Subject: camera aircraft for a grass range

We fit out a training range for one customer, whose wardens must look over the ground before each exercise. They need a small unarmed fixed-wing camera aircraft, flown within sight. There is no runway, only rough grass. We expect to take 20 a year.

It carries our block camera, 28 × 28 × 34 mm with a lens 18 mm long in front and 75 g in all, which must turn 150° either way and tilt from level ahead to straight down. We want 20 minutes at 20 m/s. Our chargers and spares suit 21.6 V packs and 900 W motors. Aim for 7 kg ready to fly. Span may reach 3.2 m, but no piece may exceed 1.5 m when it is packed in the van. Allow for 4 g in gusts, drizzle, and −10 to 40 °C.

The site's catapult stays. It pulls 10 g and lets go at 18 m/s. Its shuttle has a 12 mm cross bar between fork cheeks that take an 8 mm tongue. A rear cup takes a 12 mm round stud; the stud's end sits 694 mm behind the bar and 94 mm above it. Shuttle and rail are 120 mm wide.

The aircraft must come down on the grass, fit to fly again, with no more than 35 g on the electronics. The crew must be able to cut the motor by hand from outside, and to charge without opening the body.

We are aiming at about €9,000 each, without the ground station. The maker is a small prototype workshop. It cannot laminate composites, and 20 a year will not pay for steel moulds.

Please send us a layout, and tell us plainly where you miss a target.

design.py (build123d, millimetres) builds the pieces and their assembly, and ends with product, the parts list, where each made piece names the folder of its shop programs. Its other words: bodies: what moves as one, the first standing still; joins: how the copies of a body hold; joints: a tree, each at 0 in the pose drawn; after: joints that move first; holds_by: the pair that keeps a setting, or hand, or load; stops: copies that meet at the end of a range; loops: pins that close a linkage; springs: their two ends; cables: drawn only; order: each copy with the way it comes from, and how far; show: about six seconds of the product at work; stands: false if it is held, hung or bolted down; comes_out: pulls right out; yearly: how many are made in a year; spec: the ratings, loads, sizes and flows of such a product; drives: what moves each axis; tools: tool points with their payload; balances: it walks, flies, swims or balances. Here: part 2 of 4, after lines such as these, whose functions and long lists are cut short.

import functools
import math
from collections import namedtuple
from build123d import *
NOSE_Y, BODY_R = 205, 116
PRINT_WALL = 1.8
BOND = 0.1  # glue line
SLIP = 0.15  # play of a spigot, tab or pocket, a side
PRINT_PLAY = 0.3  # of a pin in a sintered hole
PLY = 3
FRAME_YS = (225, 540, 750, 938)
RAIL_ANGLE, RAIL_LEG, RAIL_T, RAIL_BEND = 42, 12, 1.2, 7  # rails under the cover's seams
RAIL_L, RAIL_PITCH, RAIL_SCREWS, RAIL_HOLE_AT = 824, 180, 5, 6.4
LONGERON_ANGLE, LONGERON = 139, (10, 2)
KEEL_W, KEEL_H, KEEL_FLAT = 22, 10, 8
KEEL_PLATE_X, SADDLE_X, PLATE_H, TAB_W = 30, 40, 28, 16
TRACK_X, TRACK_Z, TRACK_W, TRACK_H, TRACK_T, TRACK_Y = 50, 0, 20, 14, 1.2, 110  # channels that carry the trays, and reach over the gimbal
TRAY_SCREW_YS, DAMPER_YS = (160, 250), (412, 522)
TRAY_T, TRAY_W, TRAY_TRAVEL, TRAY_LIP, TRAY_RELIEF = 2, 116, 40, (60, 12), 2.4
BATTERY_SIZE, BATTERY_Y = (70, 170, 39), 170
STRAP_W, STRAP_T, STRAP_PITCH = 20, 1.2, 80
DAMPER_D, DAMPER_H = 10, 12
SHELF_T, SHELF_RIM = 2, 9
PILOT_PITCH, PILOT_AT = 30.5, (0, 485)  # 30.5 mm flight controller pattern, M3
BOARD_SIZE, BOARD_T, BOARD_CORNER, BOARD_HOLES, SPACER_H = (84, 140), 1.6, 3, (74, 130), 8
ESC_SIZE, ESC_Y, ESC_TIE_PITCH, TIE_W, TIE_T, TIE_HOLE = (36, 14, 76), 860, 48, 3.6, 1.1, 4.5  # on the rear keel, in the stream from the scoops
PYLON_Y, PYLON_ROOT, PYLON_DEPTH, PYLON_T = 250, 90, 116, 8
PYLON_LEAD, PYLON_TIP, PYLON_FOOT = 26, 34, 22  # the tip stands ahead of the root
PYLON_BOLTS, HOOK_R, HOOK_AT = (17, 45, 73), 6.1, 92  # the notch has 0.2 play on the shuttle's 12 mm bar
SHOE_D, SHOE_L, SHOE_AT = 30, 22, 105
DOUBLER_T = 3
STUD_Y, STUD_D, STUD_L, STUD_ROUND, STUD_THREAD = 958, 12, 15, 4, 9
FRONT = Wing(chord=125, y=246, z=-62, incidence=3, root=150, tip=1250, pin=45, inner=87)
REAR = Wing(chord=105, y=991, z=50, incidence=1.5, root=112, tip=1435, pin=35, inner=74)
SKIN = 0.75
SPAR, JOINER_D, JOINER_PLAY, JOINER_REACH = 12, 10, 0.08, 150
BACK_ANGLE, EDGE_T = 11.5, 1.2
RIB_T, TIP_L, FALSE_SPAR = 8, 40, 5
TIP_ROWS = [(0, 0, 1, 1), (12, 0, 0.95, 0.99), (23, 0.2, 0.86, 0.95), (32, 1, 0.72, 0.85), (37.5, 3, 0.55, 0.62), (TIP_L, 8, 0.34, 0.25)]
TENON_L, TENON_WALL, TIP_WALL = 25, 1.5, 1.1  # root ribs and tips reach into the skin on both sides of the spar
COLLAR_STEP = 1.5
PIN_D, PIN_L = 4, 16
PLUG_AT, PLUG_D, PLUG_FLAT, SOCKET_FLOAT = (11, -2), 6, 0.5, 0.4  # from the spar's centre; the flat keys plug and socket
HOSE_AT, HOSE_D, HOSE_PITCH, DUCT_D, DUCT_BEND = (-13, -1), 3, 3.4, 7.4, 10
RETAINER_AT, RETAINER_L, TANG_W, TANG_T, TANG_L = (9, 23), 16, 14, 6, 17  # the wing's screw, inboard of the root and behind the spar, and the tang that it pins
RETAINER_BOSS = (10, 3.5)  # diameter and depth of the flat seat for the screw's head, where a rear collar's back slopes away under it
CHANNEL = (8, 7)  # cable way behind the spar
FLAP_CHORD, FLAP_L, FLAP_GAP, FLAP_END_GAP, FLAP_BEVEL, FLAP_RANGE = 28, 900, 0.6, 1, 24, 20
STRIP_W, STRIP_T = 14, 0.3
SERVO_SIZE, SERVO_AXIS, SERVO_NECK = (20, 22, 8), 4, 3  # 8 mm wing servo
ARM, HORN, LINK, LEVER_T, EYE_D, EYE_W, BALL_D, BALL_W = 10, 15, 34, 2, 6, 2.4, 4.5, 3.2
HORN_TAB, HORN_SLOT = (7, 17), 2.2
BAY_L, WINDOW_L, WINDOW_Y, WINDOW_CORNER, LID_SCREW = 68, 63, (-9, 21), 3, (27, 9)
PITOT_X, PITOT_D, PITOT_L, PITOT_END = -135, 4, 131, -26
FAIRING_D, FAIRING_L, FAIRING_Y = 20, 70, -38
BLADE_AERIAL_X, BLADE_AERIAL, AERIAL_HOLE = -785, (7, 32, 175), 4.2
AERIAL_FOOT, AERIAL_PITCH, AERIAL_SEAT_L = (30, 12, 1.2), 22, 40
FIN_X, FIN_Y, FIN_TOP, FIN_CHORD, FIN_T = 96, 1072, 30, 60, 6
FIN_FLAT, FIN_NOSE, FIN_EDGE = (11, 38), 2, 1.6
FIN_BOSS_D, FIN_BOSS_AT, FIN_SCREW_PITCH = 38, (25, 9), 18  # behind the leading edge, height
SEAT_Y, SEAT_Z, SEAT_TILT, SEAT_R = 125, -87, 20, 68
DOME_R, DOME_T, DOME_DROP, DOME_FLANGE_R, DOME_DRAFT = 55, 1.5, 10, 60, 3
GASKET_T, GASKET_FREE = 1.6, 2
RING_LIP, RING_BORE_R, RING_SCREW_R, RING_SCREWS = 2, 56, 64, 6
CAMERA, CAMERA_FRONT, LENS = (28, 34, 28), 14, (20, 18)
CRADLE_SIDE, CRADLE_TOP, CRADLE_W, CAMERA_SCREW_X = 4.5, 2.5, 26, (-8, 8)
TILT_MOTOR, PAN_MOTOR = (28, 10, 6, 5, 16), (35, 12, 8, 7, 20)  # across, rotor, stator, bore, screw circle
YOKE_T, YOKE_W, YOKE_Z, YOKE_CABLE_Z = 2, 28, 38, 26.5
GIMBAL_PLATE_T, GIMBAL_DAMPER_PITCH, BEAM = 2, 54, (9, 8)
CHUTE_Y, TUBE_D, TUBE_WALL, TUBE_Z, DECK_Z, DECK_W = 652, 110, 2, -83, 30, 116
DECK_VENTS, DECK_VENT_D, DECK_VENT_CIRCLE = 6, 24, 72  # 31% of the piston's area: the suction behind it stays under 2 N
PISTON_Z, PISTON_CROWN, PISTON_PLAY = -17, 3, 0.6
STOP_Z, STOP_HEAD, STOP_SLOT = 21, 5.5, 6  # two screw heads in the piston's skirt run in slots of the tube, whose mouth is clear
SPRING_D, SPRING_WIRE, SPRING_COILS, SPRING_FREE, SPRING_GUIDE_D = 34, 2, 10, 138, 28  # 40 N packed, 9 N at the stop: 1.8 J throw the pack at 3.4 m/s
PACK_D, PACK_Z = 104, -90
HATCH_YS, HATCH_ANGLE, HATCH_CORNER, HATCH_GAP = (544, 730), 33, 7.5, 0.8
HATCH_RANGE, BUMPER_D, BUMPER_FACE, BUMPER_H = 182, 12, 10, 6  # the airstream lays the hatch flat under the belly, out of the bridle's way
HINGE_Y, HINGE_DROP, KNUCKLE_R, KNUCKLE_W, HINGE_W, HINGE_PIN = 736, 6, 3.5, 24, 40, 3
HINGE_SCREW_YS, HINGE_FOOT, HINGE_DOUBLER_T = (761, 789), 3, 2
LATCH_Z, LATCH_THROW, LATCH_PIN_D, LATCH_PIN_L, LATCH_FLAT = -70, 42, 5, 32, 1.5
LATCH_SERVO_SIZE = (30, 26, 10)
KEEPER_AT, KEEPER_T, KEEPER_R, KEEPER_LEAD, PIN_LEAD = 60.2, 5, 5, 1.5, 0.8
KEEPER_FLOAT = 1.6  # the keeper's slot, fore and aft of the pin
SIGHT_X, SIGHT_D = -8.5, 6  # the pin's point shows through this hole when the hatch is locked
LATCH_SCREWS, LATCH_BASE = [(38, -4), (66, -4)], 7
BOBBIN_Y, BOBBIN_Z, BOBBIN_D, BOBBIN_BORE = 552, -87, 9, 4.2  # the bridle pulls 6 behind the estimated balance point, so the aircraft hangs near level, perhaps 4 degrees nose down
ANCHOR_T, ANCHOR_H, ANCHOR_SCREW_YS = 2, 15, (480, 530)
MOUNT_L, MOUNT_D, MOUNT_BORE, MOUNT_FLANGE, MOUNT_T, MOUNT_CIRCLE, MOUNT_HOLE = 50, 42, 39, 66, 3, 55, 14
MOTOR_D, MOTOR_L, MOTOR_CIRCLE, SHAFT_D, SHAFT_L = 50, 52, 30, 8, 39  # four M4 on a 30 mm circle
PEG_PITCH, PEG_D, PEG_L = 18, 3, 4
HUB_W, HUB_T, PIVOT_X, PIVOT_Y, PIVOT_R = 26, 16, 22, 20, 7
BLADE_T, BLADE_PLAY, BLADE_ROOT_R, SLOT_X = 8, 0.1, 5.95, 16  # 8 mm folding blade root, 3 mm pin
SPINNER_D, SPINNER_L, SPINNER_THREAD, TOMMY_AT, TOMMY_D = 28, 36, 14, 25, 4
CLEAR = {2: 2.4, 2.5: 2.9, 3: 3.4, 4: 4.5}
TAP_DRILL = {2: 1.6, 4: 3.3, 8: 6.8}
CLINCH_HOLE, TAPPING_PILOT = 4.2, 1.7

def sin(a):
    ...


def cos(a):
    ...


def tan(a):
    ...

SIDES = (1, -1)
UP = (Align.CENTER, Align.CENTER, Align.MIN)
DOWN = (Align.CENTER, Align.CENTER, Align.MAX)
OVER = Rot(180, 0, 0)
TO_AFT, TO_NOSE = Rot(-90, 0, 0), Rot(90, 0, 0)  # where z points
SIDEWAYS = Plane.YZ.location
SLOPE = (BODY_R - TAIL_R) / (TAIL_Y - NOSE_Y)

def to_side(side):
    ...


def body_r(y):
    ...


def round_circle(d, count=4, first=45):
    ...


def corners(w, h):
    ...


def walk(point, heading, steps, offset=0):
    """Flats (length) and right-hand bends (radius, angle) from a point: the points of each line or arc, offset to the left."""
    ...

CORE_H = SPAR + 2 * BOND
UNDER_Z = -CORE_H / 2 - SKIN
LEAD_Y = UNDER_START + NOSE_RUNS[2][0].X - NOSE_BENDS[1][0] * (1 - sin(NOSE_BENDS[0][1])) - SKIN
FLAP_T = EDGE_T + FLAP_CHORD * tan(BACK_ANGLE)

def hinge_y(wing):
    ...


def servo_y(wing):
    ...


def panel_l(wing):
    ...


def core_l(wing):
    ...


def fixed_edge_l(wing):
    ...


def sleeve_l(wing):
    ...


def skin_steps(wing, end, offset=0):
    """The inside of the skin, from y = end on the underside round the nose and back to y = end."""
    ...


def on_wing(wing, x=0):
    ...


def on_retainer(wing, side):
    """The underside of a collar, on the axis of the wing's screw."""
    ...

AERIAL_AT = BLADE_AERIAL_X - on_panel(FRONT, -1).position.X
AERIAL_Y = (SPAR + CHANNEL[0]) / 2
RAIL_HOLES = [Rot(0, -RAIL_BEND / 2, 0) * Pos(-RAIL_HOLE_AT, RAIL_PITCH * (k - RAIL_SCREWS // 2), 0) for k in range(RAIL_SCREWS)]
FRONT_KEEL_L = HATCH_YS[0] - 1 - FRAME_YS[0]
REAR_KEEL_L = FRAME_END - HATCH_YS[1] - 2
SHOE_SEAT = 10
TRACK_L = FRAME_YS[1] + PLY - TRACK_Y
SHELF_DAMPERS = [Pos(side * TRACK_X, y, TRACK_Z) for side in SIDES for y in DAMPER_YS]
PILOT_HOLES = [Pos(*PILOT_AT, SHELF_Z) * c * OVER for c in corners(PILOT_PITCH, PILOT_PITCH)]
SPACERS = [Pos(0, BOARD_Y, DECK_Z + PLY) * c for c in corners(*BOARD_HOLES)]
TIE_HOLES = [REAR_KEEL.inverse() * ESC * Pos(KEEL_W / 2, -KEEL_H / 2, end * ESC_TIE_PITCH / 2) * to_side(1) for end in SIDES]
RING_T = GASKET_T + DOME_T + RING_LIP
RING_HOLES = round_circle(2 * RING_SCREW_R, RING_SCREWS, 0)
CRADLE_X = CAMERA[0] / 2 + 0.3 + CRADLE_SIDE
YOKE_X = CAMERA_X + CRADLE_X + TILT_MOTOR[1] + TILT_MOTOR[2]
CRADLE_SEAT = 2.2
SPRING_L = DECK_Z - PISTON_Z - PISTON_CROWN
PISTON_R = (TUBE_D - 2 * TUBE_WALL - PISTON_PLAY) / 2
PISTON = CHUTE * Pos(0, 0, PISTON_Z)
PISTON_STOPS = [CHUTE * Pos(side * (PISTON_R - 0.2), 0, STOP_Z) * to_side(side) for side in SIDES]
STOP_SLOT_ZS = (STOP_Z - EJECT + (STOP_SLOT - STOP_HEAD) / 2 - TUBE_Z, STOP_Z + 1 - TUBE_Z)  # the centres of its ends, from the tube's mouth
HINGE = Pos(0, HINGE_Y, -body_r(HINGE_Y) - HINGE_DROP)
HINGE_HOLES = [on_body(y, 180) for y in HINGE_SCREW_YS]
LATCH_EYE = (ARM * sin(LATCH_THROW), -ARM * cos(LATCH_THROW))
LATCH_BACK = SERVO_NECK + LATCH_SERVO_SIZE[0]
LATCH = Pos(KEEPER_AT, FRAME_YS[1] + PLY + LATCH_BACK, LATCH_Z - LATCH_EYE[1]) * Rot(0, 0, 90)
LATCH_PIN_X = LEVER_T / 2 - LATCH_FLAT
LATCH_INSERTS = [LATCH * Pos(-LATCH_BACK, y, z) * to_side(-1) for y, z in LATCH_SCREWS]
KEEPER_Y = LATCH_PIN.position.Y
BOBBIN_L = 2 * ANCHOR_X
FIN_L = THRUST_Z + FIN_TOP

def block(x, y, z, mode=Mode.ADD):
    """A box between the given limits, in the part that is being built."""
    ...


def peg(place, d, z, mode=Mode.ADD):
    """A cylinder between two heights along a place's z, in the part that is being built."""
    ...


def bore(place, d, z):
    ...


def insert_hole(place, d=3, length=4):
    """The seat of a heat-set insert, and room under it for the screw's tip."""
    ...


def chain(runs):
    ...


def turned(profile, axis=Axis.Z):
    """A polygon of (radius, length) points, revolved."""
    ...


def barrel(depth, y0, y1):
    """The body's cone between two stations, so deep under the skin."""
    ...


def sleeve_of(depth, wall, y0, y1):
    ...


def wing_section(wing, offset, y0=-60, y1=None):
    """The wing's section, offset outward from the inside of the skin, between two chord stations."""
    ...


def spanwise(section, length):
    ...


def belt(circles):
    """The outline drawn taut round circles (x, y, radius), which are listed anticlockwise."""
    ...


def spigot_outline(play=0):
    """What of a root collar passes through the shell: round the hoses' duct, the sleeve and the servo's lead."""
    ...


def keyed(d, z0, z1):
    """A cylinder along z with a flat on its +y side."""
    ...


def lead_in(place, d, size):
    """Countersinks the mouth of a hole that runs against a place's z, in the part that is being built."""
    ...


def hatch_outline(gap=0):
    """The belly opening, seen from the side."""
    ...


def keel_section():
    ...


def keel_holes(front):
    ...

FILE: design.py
def make_keel(front):
    """The batten over the seam of the two shells."""
    with BuildPart() as keel:
        with BuildSketch(Plane.XZ):
            Polygon(*keel_section(), align=None)
        extrude(amount=-(FRONT_KEEL_L if front else REAR_KEEL_L))
        for y, d in keel_holes(front):
            bore(Pos(0, y, 0), d, (-1, KEEL_H + 1))
        if not front:
            for place in TIE_HOLES:
                bore(place, TIE_HOLE, (1, -KEEL_W - 1))
    return keel.part


def bent(point, heading, steps, t):
    """The section of a bent sheet whose inside follows the steps."""
    inside, outside = walk(point, heading, steps), walk(point, heading, steps, t)
    return Face(Wire(chain([*inside, *outside, [inside[0][0], outside[0][0]], [inside[-1][-1], outside[-1][-1]]])))


RAIL_FLAT = RAIL_LEG - 2 * RAIL_T * tan(RAIL_BEND / 2)
RAIL_STEPS = [RAIL_FLAT, (RAIL_T, RAIL_BEND), RAIL_FLAT]


def make_cover_rail():
    half = RAIL_BEND / 2
    start = (-RAIL_LEG * cos(half) + RAIL_T * sin(half), -RAIL_LEG * sin(half) - RAIL_T * cos(half))
    with BuildPart() as rail:
        with BuildSketch(Plane.XZ):
            add(bent(start, half, RAIL_STEPS, RAIL_T))
        extrude(amount=RAIL_L / 2, both=True)
        for place in RAIL_HOLES:
            bore(place, CLINCH_HOLE, (1, -3))
    return rail.part


TRACK_STEPS = [TRACK_H - 2 * TRACK_T, (TRACK_T, 90), TRACK_W - 4 * TRACK_T, (TRACK_T, 90), TRACK_H - 2 * TRACK_T]


def make_tray_track():
    with BuildPart() as track:
        with BuildSketch(Plane.XZ):
            add(bent((TRACK_T - TRACK_W / 2, -TRACK_H), 90, TRACK_STEPS, TRACK_T))
        extrude(amount=-TRACK_L)
        for y in (*TRAY_SCREW_YS, *DAMPER_YS):
            bore(Pos(0, y - TRACK_Y, 0), CLINCH_HOLE, (1, -2))
    return track.part


TRAY_L = BATTERY_SIZE[1] + 12
STRAP_X = BATTERY_SIZE[0] / 2 + STRAP_T / 2
TRAY_SHIFT = sum(TRAY_SCREW_YS) / 2 - BATTERY_Y  # the slots lie aft, where a driver reaches their screws
LIP_Y = BATTERY_SIZE[1] / 2 + 0.5 - TRAY_T  # where a lip's bend begins
LIP_STEPS = [(TRAY_T, 90), TRAY_LIP[1] - 2 * TRAY_T]


def tray_floor():
    """The flat of the battery tray, with a notch at each end where a lip is bent up."""
    with BuildSketch() as floor:
        with Locations((0, TRAY_SHIFT / 2)):
            RectangleRounded(TRAY_W, TRAY_L + TRAY_SHIFT, 4)
        with Locations((0, TRAY_SHIFT)), GridLocations(2 * TRACK_X, TRAY_SCREW_YS[1] - TRAY_SCREW_YS[0], 2, 2):
            SlotCenterToCenter(2 * TRAY_TRAVEL, CLEAR[3], rotation=90, mode=Mode.SUBTRACT)
        with GridLocations(2 * STRAP_X, STRAP_PITCH, 2, 2):
            RectangleRounded(STRAP_T + 2, STRAP_W + 2, 0.8, mode=Mode.SUBTRACT)
        with GridLocations(0, STRAP_PITCH + STRAP_W + 26, 1, 2):
            RectangleRounded(46, 20, 8, mode=Mode.SUBTRACT)
        with GridLocations(0, 2 * LIP_Y + TRAY_L, 1, 2):
            Rectangle(TRAY_LIP[0] + 2 * TRAY_RELIEF, TRAY_L, mode=Mode.SUBTRACT)
        with GridLocations(TRAY_LIP[0] + TRAY_RELIEF, 2 * LIP_Y, 2, 2):
            SlotOverall(4 * TRAY_RELIEF, TRAY_RELIEF, rotation=90, mode=Mode.SUBTRACT)
    return floor.sketch


def make_battery_tray():
    with BuildPart() as tray:
        extrude(tray_floor(), amount=TRAY_T, dir=(0, 0, 1))
        lip = spanwise(bent((-LIP_Y, TRAY_T), 180, LIP_STEPS, TRAY_T), TRAY_LIP[0])
        add([lip, Rot(0, 0, 180) * lip])
    return tray.part


def make_avionics_tray():
    with BuildPart() as tray:
        with BuildSketch():
            with Locations((0, sum(DAMPER_YS) / 2)):
                RectangleRounded(2 * TRACK_X + 2 * SHELF_RIM, DAMPER_YS[1] - DAMPER_YS[0] + 2 * SHELF_RIM, 6)
            with Locations(*[(p.position.X, p.position.Y) for p in SHELF_DAMPERS + PILOT_HOLES]):
                Circle(CLEAR[3] / 2, mode=Mode.SUBTRACT)
            with Locations(PILOT_AT):
                Circle(9, mode=Mode.SUBTRACT)
            with Locations((20, DAMPER_YS[1] - 2)):
                SlotOverall(30, 12, mode=Mode.SUBTRACT)
        extrude(amount=SHELF_T)
    return tray.part


def make_power_board():
    with BuildPart() as board:
        with BuildSketch():
            RectangleRounded(*BOARD_SIZE, BOARD_CORNER)
            with Locations(*corners(*BOARD_HOLES)):
                Circle(3.2 / 2, mode=Mode.SUBTRACT)
        extrude(amount=BOARD_T)
    return board.part


# ================================================================ launch pylon
def pylon_outline():
    """x aft and y down from the front of the root. The catapult's shuttle bears in the round notch."""
    heel = PYLON_TIP - PYLON_LEAD
    with BuildSketch() as outline:
        with BuildLine():
            throat = heel + HOOK_R - 2
            Polyline((throat, HOOK_AT + HOOK_R), (throat + 6, HOOK_AT + HOOK_R), (throat + 6, PYLON_DEPTH), (-PYLON_LEAD, PYLON_DEPTH), (-PYLON_LEAD, PYLON_DEPTH - PYLON_FOOT),
                     (0, 0), (PYLON_ROOT, 0), (PYLON_ROOT, 6), (throat + 14, HOOK_AT - HOOK_R), (throat, HOOK_AT - HOOK_R))
            ThreePointArc((throat, HOOK_AT - HOOK_R), (throat - HOOK_R, HOOK_AT), (throat, HOOK_AT + HOOK_R))
        make_face()
        fillet([v for v in outline.vertices() if v.Y > 1 and v.X > throat + 1], 3)
        add(belt([(11, 33, 7), (46, 33, 7), (4, 70, 7)]), mode=Mode.SUBTRACT)
    return outline.sketch


PYLON_THREADS = [(Pos(y, 0, PYLON_T / 2) * TO_NOSE, 12) for y in PYLON_BOLTS] + [(Pos(-PYLON_LEAD, SHOE_AT, PYLON_T / 2) * to_side(-1), 12)]
TAP_RUNOUT = 3


def tapped(place, d, depth):
    """A blind thread, and the tap drill's hole under it."""
    bore(place, d, (1, -depth))
    bore(place, TAP_DRILL[d], (-depth, -depth - TAP_RUNOUT))


def make_pylon():
    with BuildPart() as pylon:
        extrude(pylon_outline(), amount=PYLON_T, dir=(0, 0, 1))
        for place, depth in PYLON_THREADS:
            tapped(place, 4, depth)
    return pylon.part


SHOE_ROUND, SHOE_BORE = 5, 8


def make_launch_shoe():
    with BuildPart() as shoe:
        Cylinder(SHOE_D / 2, SHOE_L, align=UP)
        fillet(shoe.edges().sort_by(Axis.Z)[-1], SHOE_ROUND)
        bore(Pos(), CLEAR[4], (-1, SHOE_L))
        bore(Pos(), SHOE_BORE, (SHOE_SEAT, SHOE_L + 1))
    return shoe.part


def make_launch_stud():
    with BuildPart() as stud:
        Cylinder(STUD_D / 2, STUD_L, align=UP)
        fillet(stud.edges().sort_by(Axis.Z)[-1], STUD_ROUND)
        tapped(OVER, 4, STUD_THREAD)
    return stud.part


def make_pylon_doubler():
    with BuildPart() as doubler:
        with BuildSketch():
            with Locations((0, PYLON_ROOT / 2)):
                RectangleRounded(KEEL_W - 2, PYLON_ROOT - 14, 4)
            with Locations(*[(0, y) for y in PYLON_BOLTS]):
                Circle(CLEAR[4] / 2, mode=Mode.SUBTRACT)
        extrude(amount=DOUBLER_T)
    return doubler.part


# ================================================================ wings
def skin_window(wing, play=0):
    with BuildSketch() as opening:
        with Locations((0, servo_y(wing) + sum(WINDOW_Y) / 2)):
            RectangleRounded(WINDOW_L - 2 * play, WINDOW_Y[1] - WINDOW_Y[0] - 2 * play, WINDOW_CORNER)
    return opening.sketch


AERIAL_HOLES = [(0, AERIAL_HOLE), *((end * AERIAL_PITCH / 2, CLEAR[2]) for end in SIDES)]


def make_skin(wing, aerial=False):
    end = hinge_y(wing)
    with BuildPart() as skin:
        add(spanwise(bent((end, -CORE_H / 2), 180, skin_steps(wing, end, SKIN), SKIN), panel_l(wing)))
        extrude(Pos(0, 0, UNDER_Z - 1) * skin_window(wing), amount=SKIN + 2, dir=(0, 0, 1), mode=Mode.SUBTRACT)
        if aerial:
            for x, d in AERIAL_HOLES:
                bore(Pos(AERIAL_AT + x, AERIAL_Y, UNDER_Z), d, (-1, SKIN + 1))
    return skin.part


def make_antenna_seat():
    """Lies in the cable way, bonded to spar and skin. The coax leaves by a groove over the inner screw."""
    floor, top, half = -SPAR / 2, CHANNEL[1] - SPAR / 2 - BOND, CHANNEL[0] / 2 - BOND
    with BuildPart() as seat:
        block((-AERIAL_SEAT_L / 2, AERIAL_SEAT_L / 2), (-half, half), (floor, top))
        bore(Pos(), AERIAL_HOLE, (floor - 1, top + 1))
        block((0, 5), (-1, 1), (floor - 1, top + 1), Mode.SUBTRACT)
        block((0, AERIAL_SEAT_L), (-1, 1), (top - 1.5, top + 1), Mode.SUBTRACT)
        for end in SIDES:
            bore(Pos(end * AERIAL_PITCH / 2, 0, 0), TAPPING_PILOT, (floor - 1, top + 1))
    return seat.part


def nose_core_section(wing):
    return wing_section(wing, -BOND, y1=-SPAR / 2 - BOND)


def aft_core_section(wing):
    with BuildSketch() as section:
        add(wing_section(wing, -BOND, SPAR / 2 + BOND, hinge_y(wing) - FALSE_SPAR - BOND))
        with Locations((SPAR / 2, -SPAR / 2)):
            Rectangle(2 * CHANNEL[0], 2 * CHANNEL[1], mode=Mode.SUBTRACT)
    return section.sketch


def false_spar_section(wing):
    return wing_section(wing, -BOND, hinge_y(wing) - FALSE_SPAR)


def edge_section(moving):
    """The trailing edge behind the hinge line; a control surface is bevelled so that it can go down."""
    y = FLAP_GAP / 2 if moving else BOND - FLAP_GAP / 2
    end = FLAP_CHORD - FLAP_GAP / 2
    top = -(y + FLAP_GAP / 2) * tan(BACK_ANGLE)
    with BuildSketch() as section:
        Polygon((y, top), (y + moving * FLAP_T * tan(FLAP_BEVEL), -FLAP_T), (end, -FLAP_T), (end, EDGE_T - FLAP_T), align=None)
    return section.sketch


def make_nose_core(wing):
    return spanwise(nose_core_section(wing), panel_l(wing) - 2 * TENON_L)


def make_aft_core(wing):
    return spanwise(aft_core_section(wing), core_l(wing))


def make_false_spar(wing):
    return spanwise(false_spar_section(wing), panel_l(wing))


def make_trailing_edge(wing):
    return spanwise(edge_section(False), fixed_edge_l(wing))


def horn_slot():
    with BuildSketch() as slot:
        with Locations((0, sum(HORN_TAB) / 2)):
            SlotCenterToCenter(HORN_TAB[1] - HORN_TAB[0], HORN_SLOT, rotation=90)
    return slot.sketch


def make_control_surface():
    """Elevator and aileron alike."""
    with BuildPart() as surface:
        add(spanwise(edge_section(True), FLAP_L))
        extrude(horn_slot(), amount=-FLAP_T - 1, dir=(0, 0, 1), mode=Mode.SUBTRACT)
    return surface.part


def make_hinge_strip():
    with BuildPart() as strip:
        Box(FLAP_L, STRIP_W, STRIP_T, align=UP)
    return strip.part


def make_horn():
    """About the hinge line: a tab that fills the slot, shoulders under the surface, and the eye."""
    front, back = HORN_TAB
    with BuildPart() as horn:
        with BuildSketch():
            Polygon((front, -FLAP_T), (back, -FLAP_T), (back, -back * tan(BACK_ANGLE) - 0.4), (front, -front * tan(BACK_ANGLE) - 0.4), align=None)
            Polygon((front - 2.5, -FLAP_T), (-2.4, 1.8 - HORN), (1.2, -2.75 - HORN), (back + 3, -FLAP_T - 1.2), (back + 3, -FLAP_T), align=None)
            with Locations((0, -HORN)):
                Circle(3)
                Circle(1, mode=Mode.SUBTRACT)
        extrude(amount=LEVER_T)
    return horn.part


def tenon_section(wing, wall=0):
    """What fills the skin ahead of the spar and behind it. With a wall: the rooms inside."""
    inset = BOND + wall
    return [wing_section(wing, -inset, y1=-SPAR / 2 - inset), wing_section(wing, -inset, SPAR / 2 + inset, hinge_y(wing) - FALSE_SPAR - inset)]


def pin_at(wing):
    return wing.pin, -2


def make_root_rib(wing, side):
    """From the root's face outboard. Two tenons lap the spar's flanks (600 mm2) and the skin. The tang has play in the collar, so the joiner alone takes the bending."""
    with BuildPart() as rib:
        with BuildSketch(Plane.YZ):
            add(wing_section(wing, SKIN))
        extrude(amount=RIB_T)
        with BuildSketch(Plane.YZ.offset(RIB_T)):
            add(tenon_section(wing))
            add(tenon_section(wing, TENON_WALL), mode=Mode.SUBTRACT)
            add(wing_section(wing, -TENON_WALL, RETAINER_AT[1] - TENON_WALL, RETAINER_AT[1] + TENON_WALL))  # a web behind the tang
        extrude(amount=TENON_L)
        with BuildSketch(Plane.YZ):
            with Locations((RETAINER_AT[1], 0)):
                Rectangle(TANG_W, TANG_T)
        extrude(amount=-TANG_L)
        chamfer(rib.faces().sort_by(Axis.X)[0].edges(), 1)
        bore(Pos(-RETAINER_AT[0], RETAINER_AT[1], 0), 4 + PRINT_PLAY, (-TANG_T, TANG_T))
        for spot, d in (((0, 0), JOINER_D + PRINT_PLAY), (pin_at(wing), PIN_D + 2 * BOND)):
            bore(Pos(0, *spot) * to_side(1), d, (-1, RIB_T))
        lead_in(to_side(-1), JOINER_D + PRINT_PLAY, 0.5)
        add(Pos(0, *PLUG_AT) * to_side(1) * keyed(PLUG_D + 2 * BOND, -1, RIB_T), mode=Mode.SUBTRACT)
        if side < 0:
            mirror(about=Plane.YZ, mode=Mode.REPLACE)
    return rib.part


def tip_body(wing, offset, rows):
    nose = Pos(LEAD_Y, UNDER_Z / 3)
    section = nose.inverse() * wing_section(wing, offset).face().outer_wire()
    shrunk = [section.transform_geometry(Matrix([[chord, 0, 0, back], [0, thick, 0, 0], [0, 0, 1, x]])) for x, back, chord, thick in rows]
    return SIDEWAYS * nose * Solid.make_loft(shrunk)


def make_wing_tip(wing, side):
    """A hollow cap, from the skin's end outboard; its trailing corner is swept round."""
    with BuildPart() as tip:
        add(tip_body(wing, SKIN, TIP_ROWS))
        add(tip_body(wing, SKIN - TIP_WALL, [(TIP_WALL, *TIP_ROWS[0][1:]), *TIP_ROWS[1:4]]), mode=Mode.SUBTRACT)
        with BuildSketch(Plane.YZ):
            add(tenon_section(wing))
        extrude(amount=-TENON_L)
        with BuildSketch(Plane.YZ.offset(2 * TIP_WALL)):
            add(tenon_section(wing, TIP_WALL))
        extrude(amount=-2 * TENON_L, mode=Mode.SUBTRACT)
        if side < 0:
            mirror(about=Plane.YZ, mode=Mode.REPLACE)
    return tip.part


def make_servo_frame(wing, side):
    y, (length, width, thick) = servo_y(wing), SERVO_SIZE
    front, floor = y - SERVO_AXIS - SLIP, -SPAR / 2
    with BuildPart() as frame:
        add(spanwise(aft_core_section(wing), BAY_L))
        pocket = (-SERVO_NECK - length - SLIP, -SERVO_NECK + SLIP)
        block(pocket, (front, front + width + 2 * SLIP), (floor - 1, floor + thick + 0.05), Mode.SUBTRACT)
        block(pocket, (y + 7, front + width + 2 * SLIP), (floor, SPAR), Mode.SUBTRACT)
        block((-SERVO_NECK, 4), (y - 7, y + 7), (floor - 1, floor + thick), Mode.SUBTRACT)
        if front > SPAR / 2 + CHANNEL[0]:  # way for the servo's lead
            block((-BAY_L / 2 + 3, -15), (SPAR / 2 + 1, front - 3), (floor - 1, floor + CHANNEL[1]), Mode.SUBTRACT)
            block((-21, -15), (front - 4, front + 1), (floor - 1, floor + CHANNEL[1]), Mode.SUBTRACT)
        for end in SIDES:
            bore(Pos(end * LID_SCREW[0], y + LID_SCREW[1], floor), TAPPING_PILOT, (-1, 7))
        if side < 0:
            mirror(about=Plane.YZ, mode=Mode.REPLACE)
    return frame.part


def make_servo_cover():
    with BuildPart() as cover:
        with BuildSketch():
            with Locations((0, -servo_y(FRONT))):
                add(skin_window(FRONT, 0.3))
            RectangleRounded(LEVER_T + 2, 14.4, 1, mode=Mode.SUBTRACT)
            with Locations(*[(end * LID_SCREW[0], LID_SCREW[1]) for end in SIDES]):
                Circle(CLEAR[2] / 2, mode=Mode.SUBTRACT)
        extrude(amount=SKIN)
    return cover.part


SOCKET_L = 12


def make_collar(wing, side):
    with BuildPart() as collar:
        with BuildSketch(Plane.YZ.offset(wing.root)):
            add(wing_section(wing, SKIN + COLLAR_STEP))
        extrude(amount=wing.inner - 12 - wing.root)
        add(on_wing(wing).inverse() * barrel(-SLIP, wing.y - 60, wing.y + 120), mode=Mode.SUBTRACT)
        with BuildSketch(Plane.YZ.offset(wing.inner)):
            add(spigot_outline())
        extrude(amount=22)
        along, square = (wing.inner - 1, wing.root + 1), (-SPAR / 2 - BOND, SPAR / 2 + BOND)
        block((along[0], sleeve_l(wing) / 2 + BOND), square, square, Mode.SUBTRACT)  # the sleeve's flats set the incidence
        lead_in(Pos(wing.inner, 0, 0) * to_side(-1), SPAR + 2 * BOND, 0.4)
        for spot, d, reach in (((0, 0), JOINER_D + PRINT_PLAY, along), (PLUG_AT, PLUG_D - 1.4, along), (pin_at(wing), PIN_D + PRINT_PLAY, (wing.root - PIN_L + RIB_T - 1, wing.root + 1))):
            bore(Pos(0, *spot) * to_side(1), d, reach)
        lead_in(Pos(wing.root, *pin_at(wing)) * to_side(1), PIN_D + PRINT_PLAY, 0.5)
        add(Pos(wing.root, *PLUG_AT) * to_side(1) * keyed(PLUG_D + 2 * SOCKET_FLOAT, -SOCKET_L, 1), mode=Mode.SUBTRACT)
        # pocket for the wing's tang, and the screw that crosses it from above
        with BuildSketch(Plane.YZ.offset(wing.root)):
            with Locations((RETAINER_AT[1], 0)):
                Rectangle(TANG_W + 2 * PRINT_PLAY, TANG_T + 2 * PRINT_PLAY)
        extrude(amount=-TANG_L - PRINT_PLAY, mode=Mode.SUBTRACT)
        screw = on_wing(wing).inverse() * on_retainer(wing, 1)
        if wing is REAR:
            peg(screw, RETAINER_BOSS[0], (RETAINER_L - RETAINER_BOSS[1], RETAINER_L))
        bore(screw, 4 + PRINT_PLAY, (0, RETAINER_L))
        bore(screw, 5, (-1, 4.4))
        bore(screw, 8.4, (RETAINER_L, RETAINER_L + 3))
        if wing is FRONT and side < 0:  # boss of the pitot probe, and the curved duct through which its two hoses are drawn
            probe = Pos(-PITOT_X, 0, HOSE_AT[1]) * TO_AFT
            add(probe * turned([(0, FAIRING_Y), (FAIRING_D / 2, FAIRING_Y), (FAIRING_D / 2, FAIRING_Y + 8), (6, HOSE_AT[0] + 4), (0, HOSE_AT[0] + 4)]))
            bore(probe, FAIRING_SPIGOT[0] + PRINT_PLAY, (FAIRING_Y - 1, FAIRING_Y + FAIRING_SPIGOT[1] + PRINT_PLAY))
            duct = Pos(0, 0, HOSE_AT[1]) * Wire(chain(walk((along[0], HOSE_AT[0]), 0, [-PITOT_X - DUCT_BEND - along[0], (DUCT_BEND, 90), DUCT_BEND])))
            with BuildSketch(Plane.YZ.offset(along[0])):
                with Locations(HOSE_AT):
                    Circle(DUCT_D / 2)
            sweep(path=duct, mode=Mode.SUBTRACT)
        if side < 0:
            mirror(about=Plane.YZ, mode=Mode.REPLACE)
    return collar.part


FAIRING_TIP_D, FAIRING_BASE, FAIRING_BORE, FAIRING_CHAMFER = 7.2, 25, PITOT_D + 0.1, 0.5
FAIRING_RELIEF, FAIRING_SPIGOT = (7, 41), (12, 8)  # diameter and length


def make_pitot_fairing():
    r, relief, depth = FAIRING_BORE / 2, FAIRING_RELIEF[0] / 2, FAIRING_RELIEF[1]
    spigot, end = FAIRING_SPIGOT[0] / 2, -FAIRING_SPIGOT[1]
    return turned([(relief, end), (spigot - FAIRING_CHAMFER, end), (spigot, end + FAIRING_CHAMFER), (spigot, 0), (FAIRING_D / 2, 0), (FAIRING_D / 2, FAIRING_BASE), (FAIRING_TIP_D / 2, FAIRING_L), (r, FAIRING_L),
                   (r, depth + (relief - r) * tan(31)), (relief, depth)])


def fin_flank():
    """The upper half of the fin's section, from the leading edge."""
    return [Edge.make_tangent_arc((FIN_FLAT[0], FIN_T / 2), (-1, 0), (0, FIN_NOSE / 2)), Edge.make_line((FIN_FLAT[0], FIN_T / 2), (FIN_FLAT[1], FIN_T / 2)),
            Edge.make_tangent_arc((FIN_FLAT[1], FIN_T / 2), (1, 0), (FIN_CHORD, FIN_EDGE / 2))]


FIN_HOLE_XS = [FIN_TOP - FIN_BOSS_AT[1] + k * FIN_SCREW_PITCH / 2 for k in (-1, 1)]


def make_fin():
    """x runs down the fin from its top."""
    with BuildPart() as fin:
        with BuildSketch(Plane.YZ):
            with BuildLine():
                add(fin_flank())
                mirror(about=Plane.XZ)
                Line((0, FIN_NOSE / 2), (0, -FIN_NOSE / 2))
                Line((FIN_CHORD, FIN_EDGE / 2), (FIN_CHORD, -FIN_EDGE / 2))
            make_face()
        extrude(amount=FIN_L)
        for x in FIN_HOLE_XS:
            bore(Pos(x, FIN_BOSS_AT[0], 0), CLEAR[4], (-FIN_T, FIN_T))
    return fin.part


# ================================================================ dome and gimbal
def dome_body(depth, foot):
    """The dome's bowl, so deep under its outside, up to the height foot. z = 0 is the seat, and the bowl hangs below."""
    r = DOME_R - depth
    with BuildPart() as bowl:
        with BuildSketch(Plane.XZ):
            with BuildLine():
                rim = [(r * cos(a), -DOME_DROP - r * sin(a)) for a in (90, 45, DOME_DRAFT)]
                ThreePointArc(*rim)
                Polyline(rim[-1], (rim[-1][0] + (foot - rim[-1][1]) * tan(DOME_DRAFT), foot), (0, foot), rim[0])
            make_face()
        revolve(axis=Axis.Z)
    return bowl.part


def make_dome():
    with BuildPart() as dome:
        add(dome_body(0, -GASKET_T))
        peg(Pos(), 2 * DOME_FLANGE_R, (-GASKET_T, -GASKET_T - DOME_T))
        add(dome_body(DOME_T, 1), mode=Mode.SUBTRACT)
    return dome.part


def make_dome_gasket():
    """As cut; the ring squeezes it to GASKET_T."""
    with BuildPart() as gasket:
        Cylinder(DOME_FLANGE_R - 0.5, GASKET_FREE, align=UP)
        Hole(DOME_R - 1)
    return gasket.part


RING_RECESS_R, RING_CHAMFER = DOME_FLANGE_R + 0.5, 0.5


def make_dome_ring():
    with BuildPart() as ring:
        add(turned([(RING_RECESS_R, 0), (SEAT_R, 0), (SEAT_R, RING_CHAMFER - RING_T), (SEAT_R - RING_CHAMFER, -RING_T), (RING_BORE_R, -RING_T),
                    (RING_BORE_R, RING_LIP - RING_T), (RING_RECESS_R, RING_LIP - RING_T)]))
        for place in RING_HOLES:
            bore(place, CLEAR[2.5], (1, -RING_T - 1))
    return ring.part


def make_gimbal_plate():
    with BuildPart() as plate:
        with BuildSketch() as outline:
            Circle(PAN_MOTOR[0] / 2)
            for turn in (45, -45):
                SlotCenterToCenter(GIMBAL_DAMPER_PITCH * math.sqrt(2), DAMPER_D + 1, rotation=turn)
            fillet([v for v in outline.vertices() if abs(math.hypot(v.X, v.Y) - PAN_MOTOR[0] / 2) < 0.01 and abs(v.Y) > 1], 4)
            Circle(PAN_MOTOR[3] / 2, mode=Mode.SUBTRACT)
            with Locations(*round_circle(PAN_MOTOR[4])):
                Circle(CLEAR[2] / 2, mode=Mode.SUBTRACT)
            with Locations(*corners(GIMBAL_DAMPER_PITCH, GIMBAL_DAMPER_PITCH)):
                Circle(CLEAR[3] / 2, mode=Mode.SUBTRACT)
        extrude(amount=GIMBAL_PLATE_T)
    return plate.part


def yoke_leg(motor, length):
    """One leg of the yoke: round about a motor at the origin, and running along x to the bend."""
    with BuildSketch() as leg:
        Circle(YOKE_W / 2)
        Rectangle(length, YOKE_W, align=(Align.MIN, Align.CENTER))
        Circle(motor[3] / 2, mode=Mode.SUBTRACT)
        with Locations(*round_circle(motor[4])):
            Circle(CLEAR[2] / 2, mode=Mode.SUBTRACT)
        if motor is TILT_MOTOR:
            with Locations((YOKE_CABLE_Z, 0)):
                Circle(PAN_MOTOR[3] / 2, mode=Mode.SUBTRACT)
    return leg.sketch


YOKE_LEGS = (YOKE_X - YOKE_T, YOKE_Z - 2 * YOKE_T)


def make_gimbal_yoke():
    with BuildPart() as yoke:
        with BuildSketch(Plane.XY.offset(YOKE_Z - YOKE_T)):
            add(yoke_leg(PAN_MOTOR, YOKE_LEGS[0]))
        extrude(amount=YOKE_T)
        with BuildSketch(Plane.XZ):
            add(bent((YOKE_LEGS[0], YOKE_Z - YOKE_T), 0, [(YOKE_T, 90)], YOKE_T))
        extrude(amount=YOKE_W / 2, both=True)
        with BuildSketch(Plane((YOKE_X + YOKE_T, 0, 0), x_dir=(0, 0, 1), z_dir=(-1, 0, 0))):
            add(yoke_leg(TILT_MOTOR, YOKE_LEGS[1]))
        extrude(amount=YOKE_T)
    return yoke.part


CRADLE_HOLES = [Pos(CRADLE_X, 0, 0) * to_side(1) * place for place in round_circle(TILT_MOTOR[4])]
CAMERA_HOLES = [Pos(x, 0, CAMERA[2] / 2) for x in CAMERA_SCREW_X]
CRADLE_FILLET, CRADLE_BORE = 4.2, 4.3


def cradle_section():
    inner, top, low = CRADLE_X - CRADLE_SIDE, CAMERA[2] / 2, -CRADLE_W / 2
    with BuildSketch() as section:
        Polygon((inner, low), (CRADLE_X, low), (CRADLE_X, top + CRADLE_TOP), (low, top + CRADLE_TOP), (low, top), (inner, top), align=None)
        fillet([v for v in section.vertices() if v.X > 0 and v.Y > 0], CRADLE_FILLET)
    return section.sketch


def make_camera_cradle():
    with BuildPart() as cradle:
        with BuildSketch(Plane.XZ):
            add(cradle_section())
        extrude(amount=CRADLE_W / 2, both=True)
        bore(to_side(1), TILT_MOTOR[3], (0, CRADLE_X + 1))
        for place in CRADLE_HOLES:
            bore(place, CLEAR[2], (1, -CRADLE_SIDE))
            bore(place, CRADLE_BORE, (-CRADLE_SEAT, -CRADLE_SIDE - 1))
        for place in CAMERA_HOLES:
            bore(place, CLEAR[2], (-1, CRADLE_TOP + 1))
    return cradle.part


# ================================================================ parachute
def make_chute_deck():
    y0, y1 = FRAME_YS[1] + PLY - CHUTE_Y, FRAME_YS[2] - CHUTE_Y
    with BuildPart() as deck:
        with BuildSketch():
            with Locations((0, (y0 + y1) / 2)):
                Rectangle(DECK_W, y1 - y0)
                with GridLocations(DECK_W / 2, 0, 2, 1):
                    Rectangle(TAB_W, y1 - y0 + 2 * PLY)
            with Locations(*[(p.position.X, p.position.Y - CHUTE_Y) for p in SPACERS]):
                Circle(CLEAR[3] / 2, mode=Mode.SUBTRACT)
            with Locations((0, y0 + 25), (0, y1 - 21)):
                SlotOverall(60, 22, mode=Mode.SUBTRACT)
            with PolarLocations(DECK_VENT_CIRCLE / 2, DECK_VENTS):  # let the air in behind the piston
                Circle(DECK_VENT_D / 2, mode=Mode.SUBTRACT)
            Circle(3, mode=Mode.SUBTRACT)
        extrude(amount=PLY)
    return deck.part


def make_spring_seat():
    with BuildPart() as seat:
        Cylinder(SPRING_GUIDE_D / 2, PLY, align=UP)
        Hole(3)
    return seat.part


def make_chute_tube():
    with BuildPart() as tube:
        Cylinder(TUBE_D / 2, DECK_Z - TUBE_Z, align=UP)
        Hole(TUBE_D / 2 - TUBE_WALL)
        with BuildSketch(Plane.YZ):
            with Locations((0, sum(STOP_SLOT_ZS) / 2)):
                SlotCenterToCenter(STOP_SLOT_ZS[1] - STOP_SLOT_ZS[0], STOP_SLOT, rotation=90)
        extrude(amount=TUBE_D, both=True, mode=Mode.SUBTRACT)
    return tube.part

def make_piston():
    r, guide = PISTON_R, SPRING_GUIDE_D / 2
    high, post = DECK_Z - PISTON_Z, SPRING_L - 8
    with BuildPart() as piston:
        add(turned([(0, 0), (r - 0.6, 0), (r, 0.6), (r, high - 0.6), (r - 0.6, high), (r - 1.6, high), (r - 1.6, PISTON_CROWN), (guide, PISTON_CROWN),
                    (guide, post - 1), (guide - 1, post), (guide - 2, post), (guide - 2, PISTON_CROWN), (0, PISTON_CROWN)]))
        for turn in (0, 60, 120):
            with BuildSketch(Plane(Rot(0, 0, turn) * Pos(0, 0, high / 2 + 1) * TO_AFT).offset(r - 15)):
                RectangleRounded(36, high - 20, 8)
            with BuildSketch(Plane(Rot(0, 0, turn + 180) * Pos(0, 0, high / 2 + 1) * TO_AFT).offset(r - 15)):
                RectangleRounded(36, high - 20, 8)
            extrude(amount=20, mode=Mode.SUBTRACT)
        for place in PISTON_STOPS:
            seat = PISTON.inverse() * place
            peg(seat, 9, (-0.5, -7.5))
            bore(seat, 8, (0, 2))
            insert_hole(seat)
    return piston.part


def make_eject_spring():
    with BuildPart() as spring:
        Cylinder(SPRING_D / 2, SPRING_L, align=UP)
        Hole(SPRING_D / 2 - SPRING_WIRE)
    return spring.part


def make_hatch():
    axis = HINGE.position
    with BuildPart() as fittings:
        for y in (CHUTE_Y - 24, CHUTE_Y + 24):  # ribs that hold the canopy up
            block((-60, 60), (y - 1.2, y + 1.2), (-BODY_R, PACK_Z))
        with BuildSketch(Plane.YZ):
            front, ramp = KEEPER_Y - KEEPER_FLOAT - KEEPER_R, CHUTE_Y - TUBE_D / 2  # the ramp sheds the lines when the hatch lies open
            Polygon((front, -BODY_R), (ramp, -BODY_R), (ramp, PACK_Z), (KEEPER_Y + KEEPER_FLOAT + KEEPER_R * cos(30), LATCH_Z + KEEPER_R * sin(30)), (front, LATCH_Z), align=None)
            with Locations((KEEPER_Y, LATCH_Z)):
                SlotCenterToCenter(2 * KEEPER_FLOAT, 2 * KEEPER_R)
        extrude(amount=KEEPER_T / 2, both=True)
        eye = Plane(Pos(KEEPER_T / 2, KEEPER_Y, LATCH_Z - PRINT_PLAY / 2) * SIDEWAYS)  # the shut hatch hangs on the pin
        for depth, lead in ((0, PIN_LEAD), (PIN_LEAD, 0), (KEEPER_T, 0)):
            with BuildSketch(eye.offset(-depth)):
                SlotCenterToCenter(2 * KEEPER_FLOAT, LATCH_PIN_D + PRINT_PLAY + 2 * lead)
        loft(ruled=True, mode=Mode.SUBTRACT)
        block((-1.2, 1.2), (KEEPER_Y, HATCH_YS[1] - 10), (-BODY_R, PACK_Z))
        add(barrel(PRINT_WALL / 2, *HATCH_YS), mode=Mode.INTERSECT)
        block((-48, 48), HATCH_YS, (-BODY_R, 0), Mode.INTERSECT)
    with BuildPart() as hatch:
        add(sleeve_of(0, PRINT_WALL, HATCH_YS[0] - 5, HATCH_YS[1] + 5))
        add(spanwise(hatch_outline(HATCH_GAP), 2 * BODY_R), mode=Mode.INTERSECT)
        with BuildSketch():  # a land along both edges
            Polygon(*[(side * (body_r(y) * sin(HATCH_ANGLE) - 2.2), y) for side in SIDES for y in HATCH_YS[::side]], align=None)
        extrude(amount=-BODY_R, mode=Mode.INTERSECT)
        add(fittings.part)
        with BuildSketch(Plane.YZ):
            edge = HATCH_YS[1] - HATCH_GAP - 0.5
            Polygon((axis.Y, axis.Z - KNUCKLE_R), (axis.Y, axis.Z + KNUCKLE_R), (edge, axis.Z + KNUCKLE_R), (edge, 1.5 - body_r(edge)), (edge - 36, 1.5 - body_r(edge - 36)), align=None)
            with Locations((axis.Y, axis.Z)):
                Circle(KNUCKLE_R)
                Circle((HINGE_PIN + PRINT_PLAY) / 2, mode=Mode.SUBTRACT)
        extrude(amount=KNUCKLE_W / 2, both=True)
        bore(Pos(SIGHT_X, KEEPER_Y, 0), SIGHT_D, (-BODY_R, PACK_Z))
    return hatch.part


def make_hatch_hinge():
    """About the hinge's axis: two ears on a foot that is low enough for the hatch to fold over it."""
    own, end = HINGE.inverse(), HINGE_SCREW_YS[1] - HINGE_Y + 7
    waist, top = FRAME_YS[2] + PLY - HINGE_Y, HINGE_DROP + 4
    knee, heel = ((y, HINGE_DROP + SLOPE * y - HINGE_FOOT) for y in (waist, end))
    with BuildPart() as hinge:
        with BuildSketch(Plane.YZ):
            Polygon((KNUCKLE_R * sin(25), -KNUCKLE_R * cos(25)), knee, heel, (end, top), (0, top), (0, 0), align=None)
            Circle(KNUCKLE_R)
        extrude(amount=HINGE_W / 2, both=True)
        with BuildSketch():  # behind the bulkhead the foot is as wide as the keel that backs it
            half = [(HINGE_W / 2 + 1, -5), (HINGE_W / 2 + 1, waist - 1), (KEEL_W / 2, waist + 12), (KEEL_W / 2, end + 1)]
            Polygon(*half, *((-x, y) for x, y in reversed(half)), align=None)
        extrude(amount=top, both=True, mode=Mode.INTERSECT)
        with BuildSketch(Plane.YZ):
            Polygon((-8, -8), (waist, -8), knee, (KNUCKLE_R, knee[1]), (KNUCKLE_R, top), (-8, top), align=None)
        extrude(amount=KNUCKLE_W / 2 + PRINT_PLAY, both=True, mode=Mode.SUBTRACT)
        add(own * barrel(0, HINGE_Y - 20, HINGE_Y + end + 10), mode=Mode.SUBTRACT)
        bore(to_side(1), HINGE_PIN + PRINT_PLAY, (-HINGE_W, HINGE_W))
        for place in HINGE_HOLES:
            bore(own * place, CLEAR[3], (-1, 10))
    return hinge.part


def make_hinge_doubler():
    """Spreads the nuts' pull over the keel; about the front screw."""
    pitch = HINGE_SCREW_YS[1] - HINGE_SCREW_YS[0]
    with BuildPart() as doubler:
        with BuildSketch():
            with Locations((0, pitch / 2)):
                RectangleRounded(KEEL_W - 4, pitch + 13, 4)
                with GridLocations(0, pitch, 1, 2):
                    Circle(CLEAR[3] / 2, mode=Mode.SUBTRACT)
        extrude(amount=HINGE_DOUBLER_T)
    return doubler.part


BOBBIN_CHAMFER = 0.3


def make_bridle_bobbin():
    """Lies across the belly between the anchor plates, which shut the bridle's two spliced eyes in on it."""
    with BuildPart() as bobbin:
        Cylinder(BOBBIN_D / 2, BOBBIN_L)
        chamfer(bobbin.edges().filter_by(GeomType.CIRCLE), BOBBIN_CHAMFER)
        Hole(BOBBIN_BORE / 2)
    return bobbin.part


def make_anchor_plate():
    """About the bobbin. Bonded and bolted to a keel web, it takes any pull from straight aft to straight down in its own plane."""
    holes = [y - BOBBIN_Y for y in (*ANCHOR_SCREW_YS, BOBBIN_Y)]
    with BuildPart() as plate:
        with BuildSketch():
            with Locations((holes[0] / 2, 0)):
                SlotCenterToCenter(-holes[0], ANCHOR_H)
            with Locations(*[(y, 0) for y in holes]):
                Circle(BOBBIN_BORE / 2, mode=Mode.SUBTRACT)
        extrude(amount=ANCHOR_T)
    return plate.part


def make_latch_body():
    """About the servo's axis, with the pin along y. The bulkhead behind it closes the servo's pocket."""
    _, width, thick = LATCH_SERVO_SIZE
    back, z, wall = -LATCH_BACK, LATCH_EYE[1], 2.5
    pocket = (-SERVO_AXIS - SLIP, width - SERVO_AXIS + SLIP)
    lugs = [(KEEPER_AT - KEEPER_T / 2 - 13.5, KEEPER_AT - KEEPER_T / 2 - 0.5), (KEEPER_AT + KEEPER_T / 2 + 0.5, KEEPER_AT + KEEPER_T / 2 + 5)]
    with BuildPart() as body:
        block((back, -LEVER_T / 2 - 0.3), (pocket[0] - wall, pocket[1] + wall), (-thick / 2 - wall, thick / 2 + wall))
        block((back, back + LATCH_BASE), (pocket[1] + 1, lugs[1][1] + 4.5), (z - 5, thick / 2 + wall))
        for lug in lugs:
            block((back + 1, LATCH_PIN_X + 5), lug, (z - 5, z + 5))
        block((back - 1, -SERVO_NECK + BOND), pocket, (-thick / 2 - SLIP, thick / 2 + SLIP), Mode.SUBTRACT)
        block((back - 1, 0), (pocket[0], 9), (-thick, thick / 2 + SLIP), Mode.SUBTRACT)
        block((-SERVO_NECK, 0), (pocket[0] - wall, pocket[0]), (-thick, 0), Mode.SUBTRACT)  # room for the tip of the arm's screw
        with BuildSketch(Plane.YZ.offset(LATCH_PIN_X)):  # lead-in for the keeper
            with Locations((KEEPER_AT, z - 5)):
                Trapezoid(KEEPER_T + 1 + 2 * KEEPER_LEAD, KEEPER_LEAD + 0.5, 45, align=(Align.CENTER, Align.MIN))
        extrude(amount=KEEPER_R + 3, both=True, mode=Mode.SUBTRACT)
        bore(Pos(LATCH_PIN_X, 0, z) * TO_AFT, LATCH_PIN_D + PRINT_PLAY, (pocket[1] + 1, lugs[1][1] + 1))
        for lug in lugs:
            lead_in(Pos(LATCH_PIN_X, lug[0], z) * TO_NOSE, LATCH_PIN_D + PRINT_PLAY, PIN_LEAD)
        for place in LATCH_INSERTS:
            insert_hole(LATCH.inverse() * place)
    return body.part


LATCH_FLAT_L, LATCH_NOSE, LATCH_POINT = 7.5, 3, 1.6  # the cone draws a hatch home that stands 2.5 ajar


def make_latch_pin():
    r = LATCH_PIN_D / 2
    with BuildPart() as pin:
        add(turned([(0, 0), (r, 0), (r, LATCH_PIN_L - LATCH_NOSE), (LATCH_POINT / 2, LATCH_PIN_L), (0, LATCH_PIN_L)]))
        block((LATCH_FLAT, 5), (-5, 5), (-1, LATCH_FLAT_L), Mode.SUBTRACT)
        bore(Pos(0, 0, EYE_D / 2) * to_side(1), 2, (-5, 5))
    return pin.part


# ================================================================ propeller
MOUNT_FILLET = 1.2


def make_motor_mount():
    end = MOUNT_L - MOUNT_T
    with BuildPart() as mount:
        add(turned([(MOUNT_BORE / 2, 0), (MOUNT_FLANGE / 2, 0), (MOUNT_FLANGE / 2, MOUNT_T), (MOUNT_D / 2, MOUNT_T), (MOUNT_D / 2, MOUNT_L),
                    (MOUNT_HOLE / 2, MOUNT_L), (MOUNT_HOLE / 2, end), (MOUNT_BORE / 2, end)]))
        fillet([e for e in mount.edges().filter_by(GeomType.CIRCLE) if abs(e.radius - MOUNT_D / 2) < 0.01 and e.center().Z < end], MOUNT_FILLET)
        for place in round_circle(MOUNT_CIRCLE):
            bore(place, CLEAR[4], (-1, MOUNT_T + 1))
        for place in round_circle(MOTOR_CIRCLE):
            bore(place, CLEAR[4], (end - 1, MOUNT_L + 1))
    return mount.part


HUB_BORE, PIVOT_HOLE, PEG_HOLE = SHAFT_D + 0.03, 3.1, PEG_D + 0.1


def hub_outline():
    with BuildSketch() as outline:
        with Locations((0, PIVOT_Y)):
            SlotCenterToCenter(2 * PIVOT_X, 2 * PIVOT_R)
        Rectangle(HUB_W, PIVOT_Y, align=(Align.CENTER, Align.MIN))
        fillet([v for v in outline.vertices() if abs(abs(v.X) - HUB_W / 2) < 0.01 and v.Y > 1], 4.5)
    return outline.sketch


def make_propeller_hub():
    slot = (-(BLADE_T + BLADE_PLAY) / 2, (BLADE_T + BLADE_PLAY) / 2)
    with BuildPart() as hub:
        extrude(hub_outline(), amount=HUB_T / 2, both=True)
        bore(TO_AFT, HUB_BORE, (-1, PIVOT_Y + PIVOT_R + 1))
        for side in SIDES:
            block((side * SLOT_X, side * 40), (0, 40), slot, Mode.SUBTRACT)
            bore(Pos(side * PIVOT_X, PIVOT_Y, 0), PIVOT_HOLE, (-HUB_T, HUB_T))
            bore(Pos(side * PEG_PITCH / 2, 0, 0) * TO_AFT, PEG_HOLE, (-1, PEG_L + 1))
    return hub.part


SPINNER_BAND, SPINNER_TIP_R = 6, 4


def spinner_profile():
    """Band, ogive and round tip, as radius and length."""
    r, run = SPINNER_D / 2, SPINNER_L - SPINNER_BAND - SPINNER_TIP_R
    ogive = (run**2 + r**2 - SPINNER_TIP_R**2) / (2 * (r - SPINNER_TIP_R))
    angle = math.degrees(math.asin(run / (ogive - SPINNER_TIP_R)))
    return [[Vector(run[k].Y, run[k].X) for k in range(len(run))] for run in walk((0, r), 0, [SPINNER_BAND, (ogive, angle), (SPINNER_TIP_R, 90 - angle)])]


def make_spinner():
    with BuildPart() as spinner:
        with BuildSketch(Plane.XZ):
            runs = spinner_profile()
            add(Face(Wire(chain([*runs, [runs[-1][-1], Vector(0, 0)], [Vector(0, 0), runs[0][0]]]))))
        revolve(axis=Axis.Z)
        tapped(OVER, SHAFT_D, SPINNER_THREAD)
        bore(Pos(0, 0, TOMMY_AT) * to_side(1), TOMMY_D, (-SPINNER_D, SPINNER_D))
    return spinner.part


# ================================================================ bought parts
# head diameter, head height, key
CAP_HEADS = {2: (3.8, 2, 1.5), 3: (5.5, 3, 2.5), 4: (7, 4, 3)}
BUTTON_HEADS = {2.5: (4.7, 1.4, 1.5), 3: (5.7, 1.65, 2), 4: (7.6, 2.2, 2.5)}
FLANGE_HEADS = {3: (6.9, 1.65, 2)}  # ISO 7380-2
PAN_HEADS = {2.2: (4.2, 1.8, 0), 4: (8, 3.1, 0)}
NUTS = {3: (5.5, 2.4, 4), 4: (7, 3.2, 5)}
THIN_NUTS = {6: (10, 3), 8: (13, 4)}
WASHERS = {3: (3.2, 7, 0.5), 4: (4.3, 9, 0.8)}
LARGE_WASHER = (4.3, 12, 1)  # ISO 7093


@functools.cache
def make_screw(d, length, head="cap"):
    across, high, key = {"cap": CAP_HEADS, "button": BUTTON_HEADS, "flange": FLANGE_HEADS, "pan": PAN_HEADS}[head][d]
    r = across / 2
    crown = {"cap": [(r, 0.9 * high), (0.9 * r, high)], "button": [(r, 0.15 * high), (0.9 * r, 0.4 * high), (0.68 * r, 0.76 * high), (0.42 * r, high)],
             "flange": [(r, 0.4 * high), (0.75 * r, 0.4 * high), (0.58 * r, 0.78 * high), (0.38 * r, high)], "pan": [(r, 0.5 * high), (0.85 * r, 0.8 * high), (0.62 * r, high)]}[head]
    point = [(0.1 * d, -length), (d / 2, 0.8 * d - length)] if d == 2.2 else [(0.38 * d, -length), (d / 2, 0.12 * d - length)]
    with BuildPart() as screw:
        add(turned([(0, -length), *point, (d / 2, 0), (r, 0), *crown, (0, high)]))
        with BuildSketch(Plane.XY.offset(high)):
            if key:
                RegularPolygon(key / 2, 6, major_radius=False)
            else:
                Rectangle(0.55 * across, 0.12 * across)
                Rectangle(0.12 * across, 0.55 * across)
        extrude(amount=-0.55 * high, mode=Mode.SUBTRACT)
    return screw.part


def ring(inside, outside, z0, z1):
    return turned([(inside / 2, z0), (outside / 2, z0), (outside / 2, z1), (inside / 2, z1)])


def make_lock_nut(d):
    flats, steel, high = NUTS[d]
    with BuildPart() as nut:
        with BuildSketch():
            RegularPolygon(flats / 2, 6, major_radius=False)
        extrude(amount=steel)
        peg(Pos(), 0.88 * flats, (steel, high))
        bore(Pos(), d, (-1, high + 1))
    return nut.part


def make_thin_nut(d):
    flats, high = THIN_NUTS[d]
    with BuildPart() as nut:
        with BuildSketch():
            RegularPolygon(flats / 2, 6, major_radius=False)
            Circle(d / 2, mode=Mode.SUBTRACT)
        extrude(amount=high)
    return nut.part


def make_washer(inside, outside, t):
    return ring(inside, outside, 0, t)


def make_insert(d, length):
    return ring(d, d + 1, -length, 0)


def make_clinch_nut():
    return turned([(1.5, -0.9), (CLINCH_HOLE / 2, -0.9), (CLINCH_HOLE / 2, 0), (3.15, 0), (3.15, 1.5), (1.5, 1.5)])


def make_dowel(d, length):
    return turned([(0, 0), (0.4 * d, 0), (d / 2, d / 10), (d / 2, length - d / 10), (0.4 * d, length), (0, length)])


def make_spacer():
    with BuildPart() as spacer:
        with BuildSketch():
            RegularPolygon(5.5 / 2, 6, major_radius=False)
            Circle(1.5, mode=Mode.SUBTRACT)
        extrude(amount=SPACER_H)
    return spacer.part


def make_carbon_tube(length):
    with BuildPart() as tube:
        Box(length, SPAR, SPAR)
        bore(to_side(1), JOINER_D, (-length, length))
    return tube.part


def joiner_l(wing):
    return 2 * (wing.root + JOINER_REACH)


def make_joiner(wing):
    r, half = (JOINER_D - JOINER_PLAY) / 2, joiner_l(wing) / 2
    return turned([(0, -half), (r - 1, -half), (r, 1 - half), (r, half - 1), (r - 1, half), (0, half)])


def make_longeron():
    with BuildPart() as strip:
        Box(LONGERON[0], RAIL_L, LONGERON[1], align=DOWN)
    return strip.part


def make_servo(size):
    length, width, thick = size
    with BuildPart() as servo:
        block((-SERVO_NECK - length, -SERVO_NECK), (-SERVO_AXIS, width - SERVO_AXIS), (-thick / 2, thick / 2))
        chamfer(servo.edges().filter_by(Axis.X), 0.5)
        bore(to_side(-1), 4.05, (SERVO_NECK, SERVO_NECK + 5))
    return servo.part


def make_servo_arm():
    with BuildPart() as arm:
        with BuildSketch(Plane.YZ):
            add(belt([(0, 0, 3.3), (0, -ARM, 2.3)]))
            with Locations((0, -ARM)):
                Circle(1, mode=Mode.SUBTRACT)
        extrude(amount=LEVER_T / 2, both=True)
        peg(to_side(-1), 4, (0, SERVO_NECK + 4.9))
    return arm.part


def make_pushrod():
    with BuildPart() as rod:
        peg(TO_AFT, 2, (5, LINK - 5))
        for y, way in ((0, 1), (LINK, -1)):
            peg(Pos(0, y, 0) * to_side(1), EYE_D, (-EYE_W / 2, EYE_W / 2))
            block((-EYE_W / 2, EYE_W / 2), (y, y + way * 11), (-1.8, 1.8))
            add(Pos(0, y, 0) * to_side(1) * Solid.make_sphere(BALL_D / 2 + 0.015), mode=Mode.SUBTRACT)
    return rod.part


def make_link_ball():
    """The screw clamps it to the lever, and the rod's end turns on it."""
    with BuildPart() as ball:
        Sphere(BALL_D / 2)
        Cylinder(BALL_D, BALL_W, mode=Mode.INTERSECT)
        Hole(1.02)
    return ball.part


def make_wing_plug():
    with BuildPart() as plug:
        add(keyed(4, -6, 0))
        chamfer(plug.faces().sort_by(Axis.Z)[0].edges(), 0.3)
        add(keyed(PLUG_D, 0, RIB_T))
    return plug.part


def make_wing_socket():
    with BuildPart() as socket:
        add(keyed(PLUG_D, -SOCKET_L, 0))
        add(keyed(4.1, -6.5, 1), mode=Mode.SUBTRACT)
        chamfer(socket.faces().sort_by(Axis.Z)[-1].inner_wires()[0].edges(), 0.3)
    return socket.part


NIPPLE_D, NIPPLE_L, STATIC_AT = 2, 6, 20


def make_pitot_tube():
    """Total pressure at the tip, static pressure at a ring of four holes, and a nipple for each."""
    with BuildPart() as probe:
        peg(Pos(), PITOT_D, (NIPPLE_L, PITOT_L))
        fillet(probe.edges().sort_by(Axis.Z)[-1], 1)
        peg(Pos(), FAIRING_RELIEF[0] - 2 * BOND, (NIPPLE_L, NIPPLE_L + 10))
        for end in SIDES:
            peg(Pos(0, end * HOSE_PITCH / 2, 0), NIPPLE_D, (0, NIPPLE_L))
            bore(Pos(0, end * HOSE_PITCH / 2, 0), 1.2, (-1, NIPPLE_L))
        bore(Pos(), 1.6, (PITOT_L - STATIC_AT / 2, PITOT_L + 1))
        for across in (to_side(1), TO_AFT):
            bore(Pos(0, 0, PITOT_L - STATIC_AT) * across, 0.8, (-PITOT_D, PITOT_D))
    return probe.part


def make_bumper():
    return turned([(0, -BUMPER_H), (BUMPER_FACE / 2, -BUMPER_H), (BUMPER_D / 2, 0), (0, 0)])
